**Background**

People in small flats need clothes storage that takes little floor. We want a tall, narrow, free-standing chest with five equal drawers for a bedroom or hall. It holds folded clothes and carries a lamp on top. Buyers expect to keep it for decades.

**Goals**

- Each drawer takes a stack 270 mm wide, 270 mm deep and 90 mm high, weighing up to 5 kg.
- A full drawer opens at least 220 mm with one hand, needs no more than 30 N anywhere in its travel, and stops by itself. It comes out without tools for cleaning.
- The top carries 30 kg.
- Scratches up to 1 mm deep, on faces seen in the room, can be sanded out at home.
- Gaps round the drawer fronts are at most 2.5 mm on delivery.

**Constraints**

- Size: at most 550 mm wide, 450 mm deep over the handles and 1,100 mm high.
- At least 80 mm is clear underneath for a vacuum cleaner.
- Mass: at most 36 kg empty, so that two people can carry it upstairs.
- Air: from dry, heated winters to 60% humidity in summer. Nothing may crack or jam.
- It stands against a plastered wall with a skirting board up to 12 mm thick.
- It must stand unfixed with all five drawers full and open. Installed as instructed, it must also withstand a child's 250 N forward pull on the open top drawer.
- Volume: 2,000 a year.
- Factory cost: at most 260 euros, packed.

Processes and suppliers are open.

**Design reasoning**

**What the loads ask for**

1. **Two cases govern: an open drawer and a pulling child.** A drawer weighs about 2.4 kg, so a full one weighs 7.4 kg, or 73 N. The child pulls at 876 mm: 250 N × 0.876 m = 219 Nm. Even a 36 kg chest at the full 450 mm depth would resist with only about 36 × 9.81 × 0.225 = 79 Nm. No permitted depth is enough, so the chest needs a wall fixing. I stop at 405 mm over the pulls and save the oak.

**A case that lets wood move**

2. **Solid oak outside, plywood where it is hidden.** Veneered board costs less, but a 1 mm scratch goes through the veneer. The back and drawer bottoms are 6 mm plywood, which saves money and hardly moves.

3. **Posts, rails and floating panels.** A solid side 380 mm deep would move about 1.5% through the year, or 5.7 mm, against runners fixed across its grain. Instead, four 50 × 35 mm posts carry the top and form the legs. Each 325 mm panel moves about 4.9 mm and has 2.5 mm of room at each long edge. Its body is 12 mm thick and its tongue 6 mm.

4. **The height adds up from the drawers.** Floor clearance 91, bottom rail 43, five openings of 141, four dividers of 27, top rail 30 and top 23 make 1,000 mm.

5. **Deep blades, but no full shelves.** The dividers and top rail are 75 mm deep. Carrying the four dividers back to the plywood would add 4 × 352 × 299 × 27 mm of oak, about 8 kg, and take the chest to 39 kg. Blades only as deep as the posts, 35 mm, would bring the drawer stop forward and leave 265 mm of usable drawer, below the 270 asked.

6. **Dowels at all 24 rail ends.** Tenons would need longer rails and shaped ends. Two 8 × 40 mm beech dowels need a square cut and a drilling jig, and they set each rail's height during gluing.

7. **A top that slides.** It is 500 × 400 × 23 mm with its grain side to side, so its depth changes by up to 6 mm. The middle screw in each cleat fixes it. The outer ones, 120 mm away, need 1.8 mm of movement and have slots with 3 mm each way. The pilots leave 4.2 mm of wood above them.

**Drawers without metal slides**

8. **One runner in a groove does three jobs.** Ball-bearing slides would run more easily, but five bought pairs weigh on the cost. Runners under the drawers would also need separate guides and kickers. A waxed maple runner in a groove in each drawer side supports, guides and stops the drawer from tipping. It has 0.8 mm of play in height and 0.8 mm at each side.

9. **Glides at the front edge.** Fully open, the drawer bears on two polyethylene glides and, at its rear, under the runners. These supports are 142 mm apart, and the load's centre is 56 mm ahead of the glides. The runners take 73 × 56 / 142 = 29 N and the glides 102 N. Without glides, the runner noses would be the front support and the rear force would rise to about 73 × 80 / 118 = 49 N.

10. **A 222 mm stroke.** At 300 mm only 64 mm of support would remain, and the pull could reach about 130 N. A stroke of 250 mm would give better reach to the back, but the pull could still reach 53 N. Five full drawers with their stacks pushed forward would then take 35 Nm of the 34 that holds the unfixed chest down. So an oak block, 28 mm deep and glued behind the middle of each blade, stops the drawer at 222 mm.

11. **A wooden turn button as the out-stop.** It overlaps the block on the blade above by 6 mm. Turned flat by hand, it lets the drawer out. When the drawer shuts, the groove ends meet the runner noses and set the front flush.

12. **Room to swell upward.** The front stands on the glides, with 1.5 mm below and at each side and 2 mm above. Allowing 1% growth from 8 to 11% wood moisture, it rises 137.5 × 0.01 = 1.4 mm. Half the rail below and half the divider above take up to 35 × 0.01 = 0.35 mm more, which leaves about 0.3 mm.

13. **Half-blind dovetails.** Their flare locks against the pull, and 6 mm of the 20 mm front covers them. The pull is a 122 mm bar with a sloping underside for the fingers, held by two screws at 96 mm centres.

**Making 2,000 a year**

Jigs and routing pay at this number; special machines don't.

- Posts: planed, sawn, grooved and drilled on the router. Their panel grooves stop above the feet, and holes from adjoining faces must not meet.
- Rails: planed strip, sawn and drilled in a jig. Side rails are also grooved, and each blade has its stop block glued on.
- Top and panels: boards up to 100 mm wide, edge-glued and sanded flat before cutting.
- Drawer fronts and sides: routed, so sockets have round ends and tails have 2 mm root radii.
- Drawer backs, pulls, cleats and stops: sawn from strip, then drilled. The cleats are also slotted.
- Plywood: sawn and drilled, with its side edges in grooves or rebates.
- Runners: maple strip, shaped on the router and waxed. The visible oak gets clear oil.
- Bought: dowels, screws, washers, glides, felt pads, wall plugs and printed warning labels.

**Order of assembly**

1. Join each panel, its two rails and two posts. Fix the cleat inside the upper rail.
2. Join the two sides with the front and back rails.
3. Screw on the top from below.
4. Press in the glides and screw the runners into their housings.
5. Screw on the back and stick on the pads.
6. Build each drawer: front and pull, sides, bottom slid in from behind, back set on it, then the stop. Stick the warning label inside the top one, on unoiled oak.
7. Insert the drawers with their stops flat, then turn these upright.
8. At home, take out the top drawer and drive two 5 × 80 mm screws through the upper back rail into the wall.

**Check against the brief**

- Drawer room: met, 319 × 305 × 105 mm for a stack of 270 × 270 × 90, measured in front of the stop.
- Drawer load: met by calculation. As a strip spanning 319 mm, the bottom sees about 1 MPa under 50 N; common plywood bears 15 or more.
- Travel, self-stopping and removal: met, 222 mm and no tools. Blade and block may swell by 103 × 0.01 = 1 mm, which still leaves 221 mm of the 220 asked; tolerances must stay within that 1 mm.
- Opening force: **missed** by 6 N at the worst. The hand pulls 69 mm above the glides, which loads the runners more. With friction of 0.12 to 0.18 on the glides and 0.2 to 0.3 on the runners, it is 20 to 32 N at the stop for an evenly filled drawer. With worn wax and the stack against the front, the runners take (73 × 71.5 + 36 × 69 - 0.3 × 48 × 58) / 142 = 48 N, and the pull is 0.18 × 121 + 0.3 × 48 = 36 N. The instructions therefore tell owners to rewax the runners: fresh wax, at 0.2, makes that 31 N, still too much. Before release, the sliding faces must change to ones that keep 0.12 on the glides and 0.2 on the runners, for 23 N. Worn drawers must still be tested.
- Life: decades aren't shown; wear of glides and runners must be worked out.
- Top load: met by calculation. 300 × 356 / 4 over a 400 × 23 mm section gives 0.8 MPa, against 30 for D30 oak.
- Scratches: met on the solid oak faces, at least 3 mm thick.
- Gaps: not shown as made. Drawn, they are 2 mm above a front and at most 1.5 + 0.8 = 2.3 mm at one side, with the drawer pushed across. Tolerances for front, opening and runners must be set to fit the last 0.2 mm.
- Size: met, 500 × 405 × 1,000 mm of 550 × 450 × 1,100.
- Floor clearance: met, 91 mm for 80.
- Mass: met by estimate, 31 to 32 kg of 36: case 17, drawers 12, back and runners 2, more with dense oak.
- Humidity: to be tested. Fronts made at 7% moisture from flat-sawn oak would jam in summer, so each batch is cut at 8 to 9%; wetter fronts would shrink and open the gaps past 2.5 mm.
- Skirting: met in reach. The wall screws project 52 mm, so 40 mm remains beyond a 12 mm board. No spacer fills the gap above the board, so the instructions tell owners to stop when the screw heads seat.
- Standing unfixed, all drawers full and open: met by calculation. Evenly filled, the drawers' centre is 52 mm ahead of the feet, and they take 5 × 73 × 0.052 = 19 Nm of the 34 that the case holds. Five 270 mm stacks pushed against the fronts sit 23 mm further forward and take another 25 × 9.81 × 0.023 = 5.6 Nm. That leaves 34 - 19 - 5.6 = 9 Nm.
- Child's pull: to be tested, in real walls and at the drawer stop's screw. Ignoring the chest's weight, each screw takes 250 × 876 / 955 / 2 = 115 N.
- Cost and volume: not costed; parts, packing and working time at 2,000 a year must be added up. Wooden runners, plywood, dowels and the shallow case serve it.

The main weakness is tipping before the chest is fixed. About 22 kg on one open drawer brings it over, as does a light tug with all drawers full and open. It would not pass ASTM F2057 unfixed, so the wall screws are essential. Owners may skip them, so the instructions and a lasting nylon label, inside the top drawer's left side, warn that the chest can fall on a child until it is screwed to the wall. The hazard stays open: no depth and weight that the brief permits would hold a 250 N pull without the screws, so the client must say whether it may rely on them.

design.py (build123d, millimetres) builds the pieces and their assembly, and ends with product, the parts list, where each made piece names the folder of its shop programs. Its other words: bodies: what moves as one, the first standing still; joins: how the copies of a body hold; joints: a tree, each at 0 in the pose drawn; holds_by: the pair that keeps a setting, or hand, or load; stops: copies that meet at the end of a range; order: each copy with the way it comes from, and how far; show: about six seconds of the product at work; carries: the load of its use; yearly: how many are made in a year; spec: the ratings, loads, sizes and flows of such a product.

FILE: design.py
"""Tall oak chest: a post-and-panel case with five side-hung, dovetailed drawers."""
from math import radians, tan

from build123d import *


# Top and case
HEIGHT = 1000
TOP_W, TOP_D, TOP_T, TOP_R = 500, 400, 23, 4
BOARD_W = 100  # top and side panels are boards of this width at most, edge-glued and sanded flat before they are cut
CASE_W, CASE_D = 452, 380  # flush with the top at the back
POST_W, POST_D, POST_R = 50, 35, 3
RAIL_H, TOP_RAIL_H, DIVIDER_H = 43, 30, 27
RAIL_T, BLADE_D = 22, 75  # the rails over the drawers are deep blades
BLOCK_L, BLOCK_D = 40, 28  # glued behind the middle of each blade, where the drawer stop meets it
DRAWERS, OPENING_H = 5, 141
EASE = 1  # on planed edges
PAD_D, PAD_T = 32, 3  # felt under the feet
WALL_SCREW_PITCH, PLUG_D, PLUG_L = 240, 8, 40  # anti-tip fixing through the upper back rail

# Joints of the case
FIT = 0.2  # room for glue
PLAY = 0.5  # beside sawn edges
DOWEL_D, DOWEL_L, DOWEL_CHAMFER, DOWEL_PITCH = 8, 40, 1, 16  # two to each end of a rail
DOWEL_HOLE, DOWEL_DEPTH = 8.1, 21
GROOVE_W, POST_GROOVE, RAIL_GROOVE = 6.35, 10, 6  # width of a quarter-inch cutter, and depths
PANEL_T, TONGUE_T = 12, 6
PANEL_ROOM, PANEL_END_ROOM = 2.5, 1  # a side panel floats in its grooves, so it swells freely
PLY_T, REBATE_W, REBATE_R = 6, 20, 8
BACK_SCREWS, BACK_SCREW_PITCH, BACK_RAIL_SCREW_PITCH = 6, 154, 124
CLEAT_L, CLEAT_W, CLEAT_H = 300, 26, 21
CLEAT_SCREW_PITCH, TOP_SCREW_PITCH = 120, 120
SLOT_W, SLOT_TRAVEL = 4.8, 6  # the top moves across its grain
WASHER_D, WASHER_HOLE, WASHER_T, PAN_H = 11, 3.7, 0.8, 2.5  # ISO 7093 washers under the top's pan heads

# Drawers
GAP, FRONT_R = 1.5, 2
TOP_GAP = 2  # a front stands on its glides, so it swells upward only
FRONT_T, DRAWER_L, STROKE = 20, 370, 222
SIDE_H, SIDE_T = 120, 15
DRAWER_BACK_T, HOUSING_DEPTH, BOTTOM_SCREW_PITCH = 16, 5, 180
BOTTOM_GROOVE_W, BOTTOM_GROOVE = 6.6, 6  # takes plywood that is 0.4 over its size
TAILS, TAIL_L, TAIL_W, TAIL_T, TAIL_ANGLE = 5, 12, 14, 7, 8  # half-blind dovetails
TAIL_R, SEAT = 2, 2  # their roots are round, and each side stands in a shallow rebate of the front
TRACK_H, TRACK_DEPTH, TRACK_R = 22, 6, 6.5  # the groove that rides on the runner
RUNNER_T, RUNNER_PLAY, RUNNER_SIDE_PLAY, NOSE_R = 15, 0.8, 0.8, 7
TAPER_L, TAPER, NOSE_LEAD = 60, 1, 1.5  # a nose leads the drawer in, and leaves its weight to the glide
GLIDE_D, GLIDE_FLAT, GLIDE_RIM, STEM_D, STEM_L, STEM_HOLE = 14, 10, 0.5, 5, 5, 4.9  # a glide fills the gap under each drawer side
LAP_L, LAP_ROOM, NOSE_L, RUNNER_SCREW_EDGE = 24, 1, 5, 13  # a runner's ends are let into the posts
STOP_L, STOP_W, STOP_T, STOP_Z, STOP_CATCH = 100, 25, 12, 100, 6  # a turn button on the drawer's back
LABEL_L, LABEL_H, LABEL_T, LABEL_EDGE = 100, 50, 0.2, 5  # warns of tipping, near the upper edge of the top drawer's left side
PULL_L, PULL_H, PULL_D, PULL_ROOT, PULL_LAND, PULL_R = 122, 22, 25, 14, 3, 1
PULL_SCREW_PITCH = 96  # standard handle centres

# Wood screws: diameter and length; clearance and pilot drills
PLY_SCREW, SHORT_SCREW, LONG_SCREW = (3, 20), (3.5, 25), (3.5, 40)
WALL_SCREW = (5, 80)  # long enough to bridge a skirting board
CLEARANCE, PILOT, PILOT_ROOM = {3: 3.4, 3.5: 4, 5: 5.5}, {3: 2.1, 3.5: 2.5, 5: 3.5}, 0.6

# Places in the case
REAR = TOP_D / 2
FRONT = REAR - CASE_D
MID = (FRONT + REAR) / 2
OPENING_W, SIDE_SPAN = CASE_W - 2 * POST_W, CASE_D - 2 * POST_D
CASE_TOP = HEIGHT - TOP_T
PITCH = OPENING_H + DIVIDER_H
SILL = CASE_TOP - TOP_RAIL_H - DRAWERS * PITCH + DIVIDER_H
CASE_BOTTOM = SILL - RAIL_H
CASE_MIDDLE = (CASE_TOP + CASE_BOTTOM) / 2
RAIL_Z = [CASE_BOTTOM + RAIL_H / 2, CASE_TOP - RAIL_H / 2]
TOP_RAIL_Z = CASE_TOP - TOP_RAIL_H / 2
DIVIDER_Z = [SILL + n * PITCH - DIVIDER_H / 2 for n in range(1, DRAWERS)]
DRAWER_Z = [SILL + GAP + n * PITCH for n in range(DRAWERS)]
RUNNER_Z = [SILL + OPENING_H / 2 + n * PITCH for n in range(DRAWERS)]
BACK_SCREW_Z = [CASE_MIDDLE + (n - (BACK_SCREWS - 1) / 2) * BACK_SCREW_PITCH for n in range(BACK_SCREWS)]
BACK_W, BACK_H = OPENING_W + 2 * (REBATE_W - PLAY), CASE_TOP - CASE_BOTTOM - 2 * PLAY
BACK_HOLES = [(s * (OPENING_W + REBATE_W) / 2, z - CASE_MIDDLE) for s in (-1, 1) for z in BACK_SCREW_Z]
BACK_HOLES += [(s * BACK_RAIL_SCREW_PITCH / 2, z - CASE_MIDDLE) for s in (-1, 1) for z in RAIL_Z]
WALL_HOLES = [(s * WALL_SCREW_PITCH / 2, RAIL_Z[1] - CASE_MIDDLE) for s in (-1, 1)]
PANEL_W = SIDE_SPAN + 2 * (POST_GROOVE - PANEL_ROOM)
POST_GROOVE_L = CASE_TOP - RAIL_H - SILL + 2 * RAIL_GROOVE
PANEL_H = POST_GROOVE_L - PANEL_END_ROOM
TOP_SCREW_X = CASE_W / 2 - RAIL_T - CLEAT_W / 2
TOP_HOLES = [(s * TOP_SCREW_X, MID + n * TOP_SCREW_PITCH) for s in (-1, 1) for n in (-1, 0, 1)]
# Dowels: (y, z) about the middle of a rail's end, then in a post's inner face, from the floor under its centre
UPRIGHT_PAIR, LEVEL_PAIR = [(0, s * DOWEL_PITCH / 2) for s in (-1, 1)], [(s * DOWEL_PITCH / 2, 0) for s in (-1, 1)]
SIDE_PAIR = [(y, z - RAIL_GROOVE / 2) for y, z in UPRIGHT_PAIR]  # in a lower side rail, clear of its groove
FRONT_DOWELS = [((RAIL_T - POST_D) / 2, RAIL_Z[0] + z) for _, z in UPRIGHT_PAIR] + [(y, z) for z in DIVIDER_Z + [TOP_RAIL_Z] for y, _ in LEVEL_PAIR]
REAR_DOWELS = [((POST_D - RAIL_T) / 2 - PLY_T, level + z) for level in RAIL_Z for _, z in UPRIGHT_PAIR]
SIDE_DOWEL_Z = [level + s * z for level, s in zip(RAIL_Z, (1, -1)) for _, z in SIDE_PAIR]
RUNNER_H, RUNNER_PROUD = TRACK_H - RUNNER_PLAY, GAP + TRACK_DEPTH - RUNNER_SIDE_PLAY
LAP_T, NOSE_X = RUNNER_T - RUNNER_PROUD, SIDE_SPAN / 2 + NOSE_L
GLIDE_X, GLIDE_Y = (OPENING_W - SIDE_T) / 2 - GAP, RAIL_T / 2  # under the drawer sides, and from the case's front

# Places in a drawer, from the middle of the front's lower inside edge
FRONT_W, FRONT_H = OPENING_W - 2 * GAP, OPENING_H - GAP - TOP_GAP
SIDE_L, INSIDE_W = DRAWER_L - FRONT_T, FRONT_W - 2 * SIDE_T
TAIL_PITCH = SIDE_H / TAILS
TAIL_Z = [(n + 0.5) * TAIL_PITCH for n in range(TAILS)]
TAIL_NECK = TAIL_W - 2 * TAIL_L * tan(radians(TAIL_ANGLE))
TRACK_Y, TRACK_Z = POST_D - NOSE_L - FRONT_T, (OPENING_H - RUNNER_PLAY) / 2 - GAP
BOTTOM_Z = TAIL_Z[0] - BOTTOM_GROOVE_W / 2  # the groove hides in the lowest tail
DRAWER_BACK_Y = BLADE_D + BLOCK_D - FRONT_T + STROKE + STOP_T
DRAWER_BACK_W, DRAWER_BACK_H = INSIDE_W + 2 * HOUSING_DEPTH, SIDE_H - BOTTOM_Z - PLY_T
BOTTOM_W, BOTTOM_L = INSIDE_W + 2 * (BOTTOM_GROOVE - PLAY), BOTTOM_GROOVE - PLAY + DRAWER_BACK_Y + DRAWER_BACK_T
STOP_ARM = OPENING_H - GAP + STOP_CATCH - STOP_Z

LOW, HIGH, MIDDLE = Align.MIN, Align.MAX, Align.CENTER


def facing(normal, *points):
    """Places whose z axis points along the normal: out of a hole, or out of a screw's head."""
    return [Plane(point, z_dir=normal).location for point in points]


def pilot_depth(screw, through):
    return screw[1] - through + PILOT_ROOM


def blind_holes(d, depth, places):
    with Locations(places):
        Cylinder(d / 2, depth, align=(MIDDLE, MIDDLE, HIGH), mode=Mode.SUBTRACT)


def pilots(screw, through, places):
    blind_holes(PILOT[screw[0]], pilot_depth(screw, through), places)


def screw_holes(screw, places):
    with Locations(places):
        CounterSinkHole(CLEARANCE[screw[0]] / 2, screw[0], counter_sink_angle=90)


def eased_edges(rear):
    """A left post's edges (x, y) and the stretches along which they are eased; they stay square where a rail meets them flush."""
    x, y, leg = POST_W / 2, POST_D / 2 if rear else -POST_D / 2, (PAD_T, CASE_BOTTOM)
    openings = [] if rear else [(z - OPENING_H / 2, z + OPENING_H / 2) for z in RUNNER_Z]
    return [(x, y, [leg] + openings), (-x, -y, [leg, (SILL, CASE_TOP - RAIL_H)]), (x, -y, [leg])]


def post(rear):
    """A left post. Its origin is on the floor under its centre, a pad's thickness below its foot; the drawers lie toward +x."""
    out = 1 if rear else -1
    inner = Plane((POST_W / 2, 0, 0), x_dir=(0, 1, 0), z_dir=(1, 0, 0))
    side = Plane((0, -out * POST_D / 2, 0), x_dir=(out, 0, 0), z_dir=(0, -out, 0))
    side_rail = out * (RAIL_T - POST_W) / 2
    with BuildPart() as part:
        with BuildSketch(Plane.XY.offset(PAD_T)) as section:
            Rectangle(POST_W, POST_D)
            fillet(section.vertices().sort_by_distance((-POST_W, out * POST_D))[0], POST_R)
        extrude(amount=CASE_TOP - PAD_T)
        for x, y, stretches in eased_edges(rear):
            for low, high in stretches:
                with BuildSketch(Plane.XY.offset(low)):
                    with Locations((x, y)):
                        Rectangle(2 * EASE, 2 * EASE)
                    RectangleRounded(POST_W, POST_D, EASE, mode=Mode.SUBTRACT)
                extrude(amount=high - low, mode=Mode.SUBTRACT)
        # Side rails and panel
        blind_holes(DOWEL_HOLE, DOWEL_DEPTH, [side.location * Pos(side_rail, z) for z in SIDE_DOWEL_Z])
        with BuildSketch(side):
            with Locations((side_rail, CASE_MIDDLE)):
                SlotCenterToCenter(POST_GROOVE_L, GROOVE_W, rotation=90)
        extrude(amount=-POST_GROOVE, mode=Mode.SUBTRACT)
        # Rails across the case
        blind_holes(DOWEL_HOLE, DOWEL_DEPTH, [inner.location * Pos(y, z) for y, z in (REAR_DOWELS if rear else FRONT_DOWELS)])
        # The runners lie on the lower walls of these housings, with room above and at the ends
        with BuildSketch(inner):
            with Locations([(-out * POST_D / 2, z + PLAY / 2) for z in RUNNER_Z]):
                RectangleRounded(2 * (LAP_L + LAP_ROOM), RUNNER_H + PLAY, NOSE_R)
        extrude(amount=-LAP_T, mode=Mode.SUBTRACT)
        pilots(SHORT_SCREW, LAP_T, facing((1, 0, 0), *[(POST_W / 2 - LAP_T, out * (RUNNER_SCREW_EDGE - POST_D / 2), z) for z in RUNNER_Z]))
        if rear:
            with BuildSketch(Plane.XZ.offset(-POST_D / 2)):
                with Locations((POST_W / 2, CASE_BOTTOM)):
                    RectangleRounded(2 * REBATE_W, HEIGHT, REBATE_R, align=(MIDDLE, LOW))
            extrude(amount=PLY_T, mode=Mode.SUBTRACT)
            pilots(PLY_SCREW, PLY_T, facing((0, 1, 0), *[((POST_W - REBATE_W) / 2, POST_D / 2 - PLY_T, z) for z in BACK_SCREW_Z]))
    return part.part


def make_front_post_left():
    return post(rear=False)


def make_front_post_right():
    return mirror(post(rear=False), Plane.YZ)


def make_rear_post_left():
    return post(rear=True)


def make_rear_post_right():
    return mirror(post(rear=True), Plane.YZ)


def rail(span, thickness, height, dowels, behind=0):
    """A rail along x, drilled for dowels at each end; a blade runs on behind the posts and has its stop block glued on."""
    with BuildPart() as part:
        with BuildSketch(Plane.YZ):
            with Locations((behind / 2, 0)):
                RectangleRounded(thickness + behind, height, EASE)
        extrude(amount=span / 2, both=True)
        if behind:
            with Locations((0, thickness / 2 + behind + BLOCK_D, 0)):
                Box(BLOCK_L, BLOCK_D + EASE, height, align=(MIDDLE, HIGH, MIDDLE))  # fills the blade's eased edges too
        for s in (-1, 1):
            blind_holes(DOWEL_HOLE, DOWEL_DEPTH, facing((s, 0, 0), *[(s * span / 2, y, z) for y, z in dowels]))
    return part.part


def glide_holes(thickness, height):
    blind_holes(STEM_HOLE, STEM_L + PILOT_ROOM, [(s * GLIDE_X, GLIDE_Y - thickness / 2, height / 2) for s in (-1, 1)])


def make_top_rail():
    return rail(OPENING_W, POST_D, TOP_RAIL_H, LEVEL_PAIR, BLADE_D - POST_D)


def make_divider():
    with BuildPart() as part:
        add(rail(OPENING_W, POST_D, DIVIDER_H, LEVEL_PAIR, BLADE_D - POST_D))
        glide_holes(POST_D, DIVIDER_H)
    return part.part


def make_bottom_rail():
    with BuildPart() as part:
        add(rail(OPENING_W, RAIL_T, RAIL_H, UPRIGHT_PAIR))
        glide_holes(RAIL_T, RAIL_H)
    return part.part


def make_back_rail():
    """Both are drilled alike; the upper one takes the wall screws."""
    with BuildPart() as part:
        add(rail(OPENING_W, RAIL_T, RAIL_H, UPRIGHT_PAIR))
        pilots(PLY_SCREW, PLY_T, facing((0, 1, 0), *[(s * BACK_RAIL_SCREW_PITCH / 2, RAIL_T / 2, 0) for s in (-1, 1)]))
        screw_holes(WALL_SCREW, facing((0, -1, 0), *[(x, -RAIL_T / 2, 0) for x, _ in WALL_HOLES]))
    return part.part


def make_lower_side_rail():
    with BuildPart() as part:
        add(rail(SIDE_SPAN, RAIL_T, RAIL_H, SIDE_PAIR))
        with Locations((0, 0, RAIL_H / 2)):
            Box(SIDE_SPAN, GROOVE_W, RAIL_GROOVE, align=(MIDDLE, MIDDLE, HIGH), mode=Mode.SUBTRACT)
    return part.part


def make_upper_side_rail():
    with BuildPart() as part:
        add(make_lower_side_rail(), rotation=(180, 0, 0))
        pilots(LONG_SCREW, CLEAT_W, facing((0, 1, 0), *[(s * CLEAT_SCREW_PITCH / 2, RAIL_T / 2, (RAIL_H - CLEAT_H) / 2) for s in (-1, 1)]))
    return part.part


def make_side_panel():
    """Joined boards with the grain upright, show face at y = 0, rebated behind to a tongue all round."""
    with BuildPart() as part:
        Box(PANEL_W, TONGUE_T, PANEL_H, align=(MIDDLE, LOW, MIDDLE))
        Box(PANEL_W - 2 * POST_GROOVE, PANEL_T, PANEL_H - 2 * POST_GROOVE, align=(MIDDLE, LOW, MIDDLE))
    return part.part


def make_top():
    """Joined boards with the grain from side to side."""
    with BuildPart() as part:
        Box(TOP_W, TOP_D, TOP_T, align=(MIDDLE, MIDDLE, LOW))
        fillet(part.edges(), TOP_R)
        pilots(LONG_SCREW, CLEAT_H + WASHER_T, facing((0, 0, -1), *[(x, y, 0) for x, y in TOP_HOLES]))
    return part.part


def make_cleat():
    """Lies against the side rail (y = 0) and the top (z = 0). The middle screw fixes the top; the others slide on their washers."""
    y = CLEAT_W / 2
    with BuildPart() as part:
        Box(CLEAT_L, CLEAT_W, CLEAT_H, align=(MIDDLE, LOW, HIGH))
        screw_holes(LONG_SCREW, facing((0, 1, 0), *[(s * CLEAT_SCREW_PITCH / 2, CLEAT_W, -CLEAT_H / 2) for s in (-1, 1)]))
        with BuildSketch():
            with Locations((0, y)):
                Circle(CLEARANCE[LONG_SCREW[0]] / 2)
            with Locations((-TOP_SCREW_PITCH, y), (TOP_SCREW_PITCH, y)):
                SlotCenterToCenter(SLOT_TRAVEL, SLOT_W)
        extrude(amount=-CLEAT_H, mode=Mode.SUBTRACT)
    return part.part


def make_runner():
    """Lies along x, either way round; y = 0 is the posts' inner face, and the drawer rides on what stands proud of it."""
    with BuildPart() as part:
        with BuildSketch(Plane.XZ):
            RectangleRounded(SIDE_SPAN + 2 * LAP_L, RUNNER_H, NOSE_R)
        extrude(amount=LAP_T)
        with BuildSketch(Plane.XZ):
            with Locations((NOSE_X - TAPER_L, 0)):
                Polygon((0, -RUNNER_H / 2), (TAPER_L - NOSE_R, TAPER - RUNNER_H / 2), (TAPER_L - NOSE_R, RUNNER_H / 2 - TAPER), (0, RUNNER_H / 2), align=None)
            mirror(about=Plane.YZ)
            Rectangle(2 * (NOSE_X - TAPER_L), RUNNER_H)
            RectangleRounded(2 * NOSE_X, RUNNER_H - 2 * TAPER, NOSE_R)
        extrude(amount=-RUNNER_PROUD)
        with BuildSketch():
            with Locations((-NOSE_X, RUNNER_PROUD), (NOSE_X, RUNNER_PROUD)):
                RegularPolygon(NOSE_LEAD, 4)
        extrude(amount=RUNNER_H, both=True, mode=Mode.SUBTRACT)
        screw_holes(SHORT_SCREW, facing((0, 1, 0), *[(s * (SIDE_SPAN / 2 + RUNNER_SCREW_EDGE), 0, 0) for s in (-1, 1)]))
    return part.part


def make_back():
    with BuildPart() as part:
        with BuildSketch(Plane.XZ) as outline:
            Rectangle(BACK_W, BACK_H)
            fillet(outline.vertices().group_by(Axis.Y)[0], REBATE_R)
        extrude(amount=PLY_T)
        screw_holes(PLY_SCREW, facing((0, 1, 0), *[(x, 0, z) for x, z in BACK_HOLES]))
        with Locations(facing((0, 1, 0), *[(x, 0, z) for x, z in WALL_HOLES])):
            Hole(CLEARANCE[WALL_SCREW[0]] / 2)
    return part.part


def sockets():
    """What the dovetail cutter takes from the left end of a drawer front."""
    with BuildPart() as part:
        with BuildSketch(Plane.XZ.offset(SEAT + TAIL_L)):
            with Locations([(-FRONT_W / 2, z) for z in TAIL_Z]):
                SlotCenterToCenter(2 * TAIL_T, TAIL_W + FIT)
        extrude(amount=-TAIL_L, taper=TAIL_ANGLE)
    return part.part


def make_drawer_front():
    with BuildPart() as part:
        Box(FRONT_W, FRONT_T, FRONT_H, align=(MIDDLE, HIGH, LOW))
        fillet(part.edges().group_by(Axis.Y)[0], FRONT_R)
        with GridLocations(FRONT_W - SIDE_T, 0, 2, 1):
            Box(SIDE_T, SEAT, FRONT_H, align=(MIDDLE, HIGH, LOW), mode=Mode.SUBTRACT)
        add([sockets(), sockets().mirror(Plane.YZ)], mode=Mode.SUBTRACT)
        fillet(part.edges(Select.LAST).group_by(Axis.Y)[-1].filter_by(Axis.Z, reverse=True), TAIL_R)
        with Locations((0, 0, BOTTOM_Z)):
            Box(FRONT_W, BOTTOM_GROOVE, BOTTOM_GROOVE_W, align=(MIDDLE, HIGH, LOW), mode=Mode.SUBTRACT)
        screw_holes(LONG_SCREW, facing((0, 1, 0), *[(s * PULL_SCREW_PITCH / 2, 0, FRONT_H / 2) for s in (-1, 1)]))
    return part.part


def make_drawer_side_left():
    """The outer face is x = 0, the front's inner face y = 0."""
    with BuildPart() as part:
        with Locations((0, -SEAT, 0)):
            Box(SIDE_T, SEAT + SIDE_L, SIDE_H, align=LOW)
        fillet(part.edges().filter_by(Axis.Y), EASE)
        with BuildSketch(Plane.YZ) as tails:
            with Locations((-SEAT, EASE)):
                Rectangle(SEAT, SIDE_H - 2 * EASE, align=LOW)
            with Locations([(-SEAT, z) for z in TAIL_Z]):
                Polygon((0, -TAIL_NECK / 2), (0, TAIL_NECK / 2), (-TAIL_L, TAIL_W / 2), (-TAIL_L, -TAIL_W / 2), align=None)
            fillet(tails.vertices().group_by(Axis.X)[1].sort_by(Axis.Y)[1:-1], TAIL_R)
        extrude(amount=TAIL_T)
        with BuildSketch(Plane.YZ):
            with Locations((TRACK_Y, TRACK_Z)):
                RectangleRounded(DRAWER_L, TRACK_H, TRACK_R, align=(LOW, MIDDLE))
        extrude(amount=TRACK_DEPTH, mode=Mode.SUBTRACT)
        with Locations((SIDE_T, -TAIL_L, BOTTOM_Z)):
            Box(BOTTOM_GROOVE, DRAWER_L, BOTTOM_GROOVE_W, align=(HIGH, LOW, LOW), mode=Mode.SUBTRACT)
        with Locations((SIDE_T, DRAWER_BACK_Y + DRAWER_BACK_T / 2, 0)):
            Box(HOUSING_DEPTH, DRAWER_BACK_T + FIT, SIDE_H, align=(HIGH, MIDDLE, LOW), mode=Mode.SUBTRACT)
    return part.part


def make_drawer_side_right():
    return mirror(make_drawer_side_left(), Plane.YZ)

def make_drawer_back():
    with BuildPart() as part:
        Box(DRAWER_BACK_W, DRAWER_BACK_T, DRAWER_BACK_H, align=(MIDDLE, LOW, LOW))
        fillet(part.edges().filter_by(Axis.X), EASE)
        pilots(PLY_SCREW, PLY_T, facing((0, 0, -1), *[(s * BOTTOM_SCREW_PITCH / 2, DRAWER_BACK_T / 2, 0) for s in (-1, 1)]))
        with Locations(facing((0, -1, 0), (0, 0, STOP_Z - BOTTOM_Z - PLY_T))):
            Hole(PILOT[SHORT_SCREW[0]] / 2)  # right through, so it fits either way round
    return part.part


def make_drawer_bottom():
    """The origin is under the middle of the rear edge."""
    with BuildPart() as part:
        Box(BOTTOM_W, BOTTOM_L, PLY_T, align=(MIDDLE, HIGH, LOW))
        screw_holes(PLY_SCREW, facing((0, 0, -1), *[(s * BOTTOM_SCREW_PITCH / 2, -DRAWER_BACK_T / 2, 0) for s in (-1, 1)]))
    return part.part


def make_drawer_stop():
    """Turns on its screw, the origin. Upright it meets the block on the blade above; turned flat it frees the drawer. Its tail is the heavier end."""
    with BuildPart() as part:
        with BuildSketch(Plane.XY.offset(STOP_ARM)):
            RectangleRounded(STOP_W, STOP_T, EASE, align=(MIDDLE, HIGH))
        extrude(amount=-STOP_L)
        screw_holes(SHORT_SCREW, facing((0, -1, 0), (0, -STOP_T, 0)))
    return part.part

def pull_section():
    """(y, z) from the middle of the root: flat on top, sloped underneath for the fingers."""
    top = PULL_ROOT / 2
    return [(0, top), (-PULL_D, top), (-PULL_D, top - PULL_H), (PULL_LAND - PULL_D, top - PULL_H), (0, -top)]


def make_pull():
    with BuildPart() as part:
        with BuildSketch(Plane.YZ):
            Polygon(*pull_section(), align=None)
        extrude(amount=PULL_L / 2, both=True)
        fillet(part.edges().group_by(Axis.Y)[0], PULL_R)
        pilots(LONG_SCREW, FRONT_T, facing((0, 1, 0), *[(s * PULL_SCREW_PITCH / 2, 0, 0) for s in (-1, 1)]))
    return part.part


def make_screw(d, length):
    with BuildPart() as part:
        with BuildSketch(Plane.XZ):
            Polygon((0, 0), (0, -length), (0.04 * d, -length), (d / 2, 1.2 * d - length), (d / 2, -d / 2), (d, 0), align=None)
        revolve(axis=Axis.Z)
    return part.part


def make_pan_screw(d, length):
    with BuildPart() as part:
        with BuildSketch(Plane.XZ) as section:
            Polygon((0, PAN_H), (0, -length), (0.04 * d, -length), (d / 2, 1.2 * d - length), (d / 2, 0), (d, 0), (d, PAN_H), align=None)
            fillet(section.vertices().sort_by_distance((d, PAN_H))[0], 0.8 * PAN_H)
        revolve(axis=Axis.Z)
    return part.part


def make_dowel():
    with BuildPart() as part:
        Cylinder(DOWEL_D / 2, DOWEL_L)  # without its glue flutes
        chamfer(part.edges().filter_by(GeomType.CIRCLE), DOWEL_CHAMFER)
    return part.part


def make_top_washer():
    with BuildPart() as part:
        Cylinder(WASHER_D / 2, WASHER_T, align=(MIDDLE, MIDDLE, LOW))
        Hole(WASHER_HOLE / 2)
    return part.part


def make_drawer_glide():
    with BuildPart() as part:
        with BuildSketch(Plane.XZ):
            Polygon((0, GAP), (0, -STEM_L), (STEM_D / 2, -STEM_L), (STEM_D / 2, 0), (GLIDE_D / 2, 0), (GLIDE_D / 2, GLIDE_RIM), (GLIDE_FLAT / 2, GAP), align=None)
        revolve(axis=Axis.Z)
    return part.part


def make_foot_pad():
    with BuildPart() as part:
        Cylinder(PAD_D / 2, PAD_T, align=(MIDDLE, MIDDLE, LOW))
    return part.part


def make_warning_label():
    """Lies against the drawer side (x = 0), its upper edge at z = 0."""
    with BuildPart() as part:
        Box(LABEL_T, LABEL_L, LABEL_H, align=(LOW, MIDDLE, HIGH))
    return part.part


def make_wall_plug():
    with BuildPart() as part:
        Cylinder(PLUG_D / 2, PLUG_L, align=(MIDDLE, MIDDLE, HIGH))
        Hole(PILOT[WALL_SCREW[0]] / 2)
    return part.part


if __name__ == "__main__":
    ply_screw, short_screw, long_screw = make_screw(*PLY_SCREW), make_screw(*SHORT_SCREW), make_screw(*LONG_SCREW)
    divider, back_rail, runner, cleat = make_divider(), make_back_rail(), make_runner(), make_cleat()
    lower_rail, upper_rail, pad = make_lower_side_rail(), make_upper_side_rail(), make_foot_pad()
    pan_screw, washer, wall_screw, plug = make_pan_screw(*LONG_SCREW), make_top_washer(), make_screw(*WALL_SCREW), make_wall_plug()
    panel, glide, dowel = make_side_panel(), make_drawer_glide(), make_dowel()
    front, left, right = make_drawer_front(), make_drawer_side_left(), make_drawer_side_right()
    drawer_back, bottom, stop, pull = make_drawer_back(), make_drawer_bottom(), make_drawer_stop(), make_pull()

    feet = [Pos(s * (CASE_W - POST_W) / 2, y, 0) for y in (FRONT + POST_D / 2, REAR - POST_D / 2) for s in (-1, 1)]
    inward = [(x, y) for y in (1, -1) for x in (1, -1)]  # from each post into the case
    sides = [Pos(s * CASE_W / 2, MID, 0) * Rot(0, 0, s * 90) for s in (-1, 1)]  # +y points into the case
    runners = [side * Pos(0, POST_W, z) for z in RUNNER_Z for side in sides]
    cleats = [side * Pos(0, RAIL_T, CASE_TOP) for side in sides]
    back = Pos(0, REAR, CASE_MIDDLE)
    drawers = [Pos(0, FRONT + FRONT_T, z) for z in DRAWER_Z]
    IN, OUT, DOWN, ACROSS = Rot(-90, 0, 0), Rot(90, 0, 0), Rot(180, 0, 0), Rot(0, 90, 0)  # a fastener's head looks to +y, -y, -z or +x

    assembly = Compound(children=[
        feet[0] * make_front_post_left(),  # Front post left-1
        feet[1] * make_front_post_right(),  # Front post right-1
        feet[2] * make_rear_post_left(),  # Rear post left-1
        feet[3] * make_rear_post_right(),  # Rear post right-1
        *[side * Pos(0, RAIL_T / 2, RAIL_Z[0]) * lower_rail for side in sides],  # Lower side rail
        *[side * Pos(0, RAIL_T / 2, RAIL_Z[1]) * upper_rail for side in sides],  # Upper side rail
        *[side * Pos(0, (RAIL_T - TONGUE_T) / 2, SILL - RAIL_GROOVE + PANEL_H / 2) * panel for side in sides],  # Side panel
        Pos(0, FRONT + RAIL_T / 2, RAIL_Z[0]) * make_bottom_rail(),  # Bottom rail-1
        *[Pos(0, FRONT + POST_D / 2, z) * divider for z in DIVIDER_Z],  # Divider
        Pos(0, FRONT + POST_D / 2, TOP_RAIL_Z) * make_top_rail(),  # Top rail-1
        *[Pos(0, REAR - PLY_T - RAIL_T / 2, z) * back_rail for z in RAIL_Z],  # Back rail
        *[at * Pos(x * (RAIL_T - POST_W) / 2, y * POST_D / 2, z) * IN * dowel for at, (x, y) in zip(feet, inward) for z in SIDE_DOWEL_Z],  # Side dowel
        *[at * Pos(x * POST_W / 2, y, z) * ACROSS * dowel for at, (x, _) in zip(feet[:2], inward) for y, z in FRONT_DOWELS],  # Front dowel
        *[at * Pos(x * POST_W / 2, y, z) * ACROSS * dowel for at, (x, _) in zip(feet[2:], inward) for y, z in REAR_DOWELS],  # Rear dowel
        *[at * cleat for at in cleats],  # Cleat
        *[at * Pos(s * CLEAT_SCREW_PITCH / 2, CLEAT_W, -CLEAT_H / 2) * IN * long_screw for at in cleats for s in (-1, 1)],  # Cleat screw
        Pos(0, 0, CASE_TOP) * make_top(),  # Top-1
        *[Pos(x, y, CASE_TOP - CLEAT_H) * DOWN * washer for x, y in TOP_HOLES],  # Top washer
        *[Pos(x, y, CASE_TOP - CLEAT_H - WASHER_T) * DOWN * pan_screw for x, y in TOP_HOLES],  # Top screw
        *[Pos(s * GLIDE_X, FRONT + GLIDE_Y, z - GAP) * glide for z in DRAWER_Z for s in (-1, 1)],  # Drawer glide
        *[at * runner for at in runners],  # Runner
        *[at * Pos(s * (SIDE_SPAN / 2 + RUNNER_SCREW_EDGE), 0, 0) * IN * short_screw for at in runners for s in (-1, 1)],  # Runner screw
        back * make_back(),  # Back-1
        *[back * Pos(x, 0, z) * IN * ply_screw for x, z in BACK_HOLES],  # Back screw
        *[back * Pos(x, -PLY_T - RAIL_T, z) * OUT * wall_screw for x, z in WALL_HOLES],  # Wall screw
        *[back * Pos(x, 0, z) * OUT * plug for x, z in WALL_HOLES],  # Wall plug
        *[at * pad for at in feet],  # Foot pad
        *[at * front for at in drawers],  # Drawer front
        *[at * Pos(-FRONT_W / 2, 0, 0) * left for at in drawers],  # Drawer side left
        *[at * Pos(FRONT_W / 2, 0, 0) * right for at in drawers],  # Drawer side right
        *[at * Pos(0, DRAWER_BACK_Y, BOTTOM_Z + PLY_T) * drawer_back for at in drawers],  # Drawer back
        *[at * Pos(0, DRAWER_BACK_Y + DRAWER_BACK_T, BOTTOM_Z) * bottom for at in drawers],  # Drawer bottom
        *[at * Pos(s * BOTTOM_SCREW_PITCH / 2, DRAWER_BACK_Y + DRAWER_BACK_T / 2, BOTTOM_Z) * DOWN * ply_screw for at in drawers for s in (-1, 1)],  # Bottom screw
        *[at * Pos(0, -FRONT_T, FRONT_H / 2) * pull for at in drawers],  # Pull
        *[at * Pos(s * PULL_SCREW_PITCH / 2, 0, FRONT_H / 2) * IN * long_screw for at in drawers for s in (-1, 1)],  # Pull screw
        *[at * Pos(0, DRAWER_BACK_Y, STOP_Z) * stop for at in drawers],  # Drawer stop
        *[at * Pos(0, DRAWER_BACK_Y - STOP_T, STOP_Z) * OUT * short_screw for at in drawers],  # Stop screw
        drawers[-1] * Pos(-INSIDE_W / 2, STROKE / 2, SIDE_H - LABEL_EDGE) * make_warning_label(),  # Warning label-1
    ])


def copies(name, count, n=1):
    """The nth set of so many copies of a piece."""
    return [f"{name}-{(n - 1) * count + k + 1}" for k in range(count)]


def made(name, material="oak", finish="oak"):
    return {"folder": name.lower().replace(" ", "_"), "material": material, "finish": finish}


def wood_screw(screw):
    return {"bought": f"WOOD {screw[0]}x{screw[1]}", "material": "stainless steel 304", "finish": "stainless steel"}


def put(names, way, travel):
    return {"put": names, "from": way, "travel": travel}


def dowels(n):
    """The dowels of the rails across the case, in the left (1) or right (2) posts."""
    return copies("Front dowel", len(FRONT_DOWELS), n) + copies("Rear dowel", len(REAR_DOWELS), n)


def dowel_joints(rails, post, names):
    """Each rail is glued to the post, and so are its two dowels to both."""
    return [[name, post, "glue"] for name in rails + names] + [[name, rails[k // 2], "glue"] for k, name in enumerate(names)]


def side_steps(n, hand):
    inside = X_PLUS if hand == "left" else X_MINUS
    return [{"group": f"{hand} side", "steps": [
                {"put": [f"Lower side rail-{n}"]}, put([f"Side panel-{n}"], Z_PLUS, 20), put([f"Upper side rail-{n}"], Z_PLUS, 20),
                put(copies("Side dowel", 4, n), Y_MINUS, 30), put([f"Front post {hand}-1"], Y_MINUS, 40),
                put(copies("Side dowel", 4, n + 2), Y_PLUS, 30), put([f"Rear post {hand}-1"], Y_PLUS, 40),
                put([f"Cleat-{n}"], Z_PLUS, 40), put(copies("Cleat screw", 2, n), inside, 60)]}]


def drawer_steps(n):
    return [{"group": f"drawer {n}", "steps": [
                {"put": [f"Drawer front-{n}"]}, put([f"Pull-{n}"], Y_MINUS, 30), put(copies("Pull screw", 2, n), Y_PLUS, 50),
                put([f"Drawer side left-{n}"], X_MINUS, 30), put([f"Drawer side right-{n}"], X_PLUS, 30), put([f"Drawer bottom-{n}"], Y_PLUS, DRAWER_L),
                put([f"Drawer back-{n}"], Z_PLUS, SIDE_H), put(copies("Bottom screw", 2, n), Z_MINUS, 40),
                put([f"Drawer stop-{n}"], Y_MINUS, 20), put([f"Stop screw-{n}"], Y_MINUS, 40),
                *([put(["Warning label-1"], X_PLUS, 30)] if n == DRAWERS else [])]},
            # The drawer goes in with its stop turned flat, below the blade; the stop is then turned upright by hand
            put([f"@drawer {n}"], Y_MINUS, CASE_D)]


X_PLUS, X_MINUS, Y_PLUS, Y_MINUS, Z_PLUS, Z_MINUS = [1, 0, 0], [-1, 0, 0], [0, 1, 0], [0, -1, 0], [0, 0, 1], [0, 0, -1]
EACH, HANDS = range(1, DRAWERS + 1), [(1, "left"), (2, "right")]
OAK = ["Front post left", "Front post right", "Rear post left", "Rear post right", "Lower side rail", "Upper side rail",
       "Side panel", "Bottom rail", "Divider", "Top rail", "Back rail", "Cleat", "Top", "Pull", "Drawer stop"]
DRAWER_PIECES = ["Drawer front", "Drawer side left", "Drawer side right", "Drawer back"]
RAILS_ABOVE = copies("Divider", DRAWERS - 1) + ["Top rail-1"]
FRONT_RAILS, BACK_RAILS = ["Bottom rail-1"] + RAILS_ABOVE, copies("Back rail", 2)
POSTS = [f"{end} post {hand}-1" for end in ("Front", "Rear") for _, hand in HANDS]

product = {
    "name": "Tall oak five-drawer chest",
    "yearly": 2000,
    "pieces": {
        **{name: made(name) for name in OAK + DRAWER_PIECES},
        **{name: made(name, "plywood") for name in ("Back", "Drawer bottom")},  # oak-faced
        "Runner": made("Runner", "maple", "maple"),
        **{name: wood_screw(PLY_SCREW) for name in ("Back screw", "Bottom screw")},
        **{name: wood_screw(SHORT_SCREW) for name in ("Runner screw", "Stop screw")},
        **{name: wood_screw(LONG_SCREW) for name in ("Cleat screw", "Pull screw")},
        **{f"{place} dowel": {"bought": f"wood dowel {DOWEL_D} x {DOWEL_L}, beech, fluted", "material": "beech", "finish": "beech", "grams": 1.3}
           for place in ("Side", "Front", "Rear")},
        "Top screw": {"bought": f"pan-head wood screw {LONG_SCREW[0]}x{LONG_SCREW[1]}", "material": "stainless steel 304", "finish": "stainless steel", "grams": 2.5,
                      "threads": [{"male": True, "d": LONG_SCREW[0], "pitch": -1.6, "from": [0, 0, 0], "to": [0, 0, -LONG_SCREW[1]]}]},
        "Top washer": {"bought": f"large washer ISO7093 M3.5, {WASHER_D} x {WASHER_T}", "material": "stainless steel 304", "finish": "stainless steel", "grams": 0.5},
        "Drawer glide": {"bought": f"polyethylene stem glide for wooden drawers {GLIDE_D} x {GAP}, ribbed stem {STEM_D} x {STEM_L}", "material": "HDPE", "finish": "brown plastic", "grams": 0.3},
        "Foot pad": {"bought": f"self-adhesive felt pad {PAD_D} x {PAD_T}", "material": "felt", "finish": "brown felt", "grams": 0.5},
        "Warning label": {"bought": f"printed self-adhesive nylon label {LABEL_L} x {LABEL_H}, tipping warning", "material": "PA6", "finish": "grey plastic", "grams": 1},
        "Wall screw": wood_screw(WALL_SCREW),
        "Wall plug": {"bought": f"universal nylon wall plug {PLUG_D} x {PLUG_L}", "material": "PA6", "finish": "grey plastic", "grams": 1.5},
    },
    "bodies": {
        "case": POSTS,
        **{f"drawer {n}": [f"{name}-{n}" for name in DRAWER_PIECES + ["Drawer bottom", "Stop screw", "Pull"]]
           + copies("Bottom screw", 2, n) + copies("Pull screw", 2, n) + (["Warning label-1"] if n == DRAWERS else []) for n in EACH},
        **{f"stop {n}": [f"Drawer stop-{n}"] for n in EACH},
    },
    "joins": [
        *[join for n, hand in HANDS for join in
          dowel_joints(FRONT_RAILS, f"Front post {hand}-1", copies("Front dowel", len(FRONT_DOWELS), n))
          + dowel_joints(BACK_RAILS, f"Rear post {hand}-1", copies("Rear dowel", len(REAR_DOWELS), n))
          + dowel_joints([f"Lower side rail-{n}", f"Upper side rail-{n}"], f"Front post {hand}-1", copies("Side dowel", 4, n))
          + dowel_joints([f"Lower side rail-{n}", f"Upper side rail-{n}"], f"Rear post {hand}-1", copies("Side dowel", 4, n + 2))],
        *[[f"Side panel-{n}", f"Lower side rail-{n}", "rests"] for n, _ in HANDS],  # unglued, standing in its groove
        *[[f"Cleat-{n}", f"Upper side rail-{n}", "glue"] for n, _ in HANDS],
        *[[name, FRONT_RAILS[n - 1], "press"] for n in EACH for name in copies("Drawer glide", 2, n)],  # they carry the open drawer at the case's front edge
        *[[name, foot, "glue"] for name, foot in zip(copies("Foot pad", 4), POSTS)],  # by their own adhesive
        ["Warning label-1", f"Drawer side left-{DRAWERS}", "glue"],  # likewise
        *[[f"Drawer side {hand}-{n}", f"Drawer {end}-{n}", "glue"] for n in EACH for end in ("front", "back") for _, hand in HANDS],
    ],
    # Friction alone keeps a drawer where it is left; it comes right out once its stop is turned flat
    "joints": [{"name": f"slide {n}", "type": "slide", "on": "case", "moves": f"drawer {n}", "at": [0, FRONT, RUNNER_Z[n - 1]],
                "axis": Y_MINUS, "range": [0, STROKE]} for n in EACH]
    + [{"name": f"turn {n}", "type": "hinge", "on": f"drawer {n}", "moves": f"stop {n}", "at": [0, FRONT + FRONT_T + DRAWER_BACK_Y, DRAWER_Z[n - 1] + STOP_Z],
        "axis": Y_MINUS, "holds_by": [f"Stop screw-{n}", f"Drawer stop-{n}"]} for n in EACH],
    # A drawer shuts on the noses of both its runners; the left one is named
    "stops": [{"joint": f"slide {n}", "at": 0, "between": [f"Drawer side left-{n}", f"Runner-{2 * n - 1}"]} for n in EACH]
    + [{"joint": f"slide {n}", "at": STROKE, "between": [f"Drawer stop-{n}", RAILS_ABOVE[n - 1]]} for n in EACH],
    "order": [
        *side_steps(1, "left"), *side_steps(2, "right"),
        {"put": ["@left side"]}, put(dowels(1), X_PLUS, 30), put(FRONT_RAILS + BACK_RAILS, X_PLUS, 60), put(dowels(2), X_PLUS, 30), put(["@right side"], X_PLUS, 60),
        put(["Top-1"], Z_PLUS, 40), put(copies("Top washer", len(TOP_HOLES)), Z_MINUS, 20), put(copies("Top screw", len(TOP_HOLES)), Z_MINUS, 50),
        put(copies("Drawer glide", 2 * DRAWERS), Z_PLUS, 20),
        put(copies("Runner", 2 * DRAWERS)[::2], X_PLUS, 30), put(copies("Runner", 2 * DRAWERS)[1::2], X_MINUS, 30),
        put([name for n in EACH for name in copies("Runner screw", 2, 2 * n - 1)], X_PLUS, 40),
        put([name for n in EACH for name in copies("Runner screw", 2, 2 * n)], X_MINUS, 40),
        put(["Back-1"], Y_PLUS, 30), put(copies("Back screw", len(BACK_HOLES)), Y_PLUS, 30), put(copies("Foot pad", 4), Z_MINUS, 20),
        # The owner drives the wall screws from inside, with the top drawer out
        put(copies("Wall plug", 2), Y_PLUS, 20), put(copies("Wall screw", 2), Y_MINUS, 90),
        *[step for n in EACH for step in drawer_steps(n)],
    ],
    "show": [
        {"move": {"slide 5": STROKE}, "seconds": 1.2}, {"move": {"slide 5": 0}, "seconds": 1},
        {"move": {f"slide {n}": STROKE * (DRAWERS + 1 - n) / DRAWERS for n in EACH}, "seconds": 2},
        {"move": {f"slide {n}": 0 for n in EACH}, "seconds": 1.8},
    ],
    "carries": [{"on": ["Top-1"], "newtons": 300}, {"on": copies("Drawer bottom", DRAWERS), "newtons": 50 * DRAWERS}],
    "spec": {"size": [TOP_W, PULL_D + CASE_D + WALL_SCREW[1] - RAIL_T - PLY_T, HEIGHT], "loads": [{"joint": f"slide {DRAWERS}", "newtons": 250}]},
}
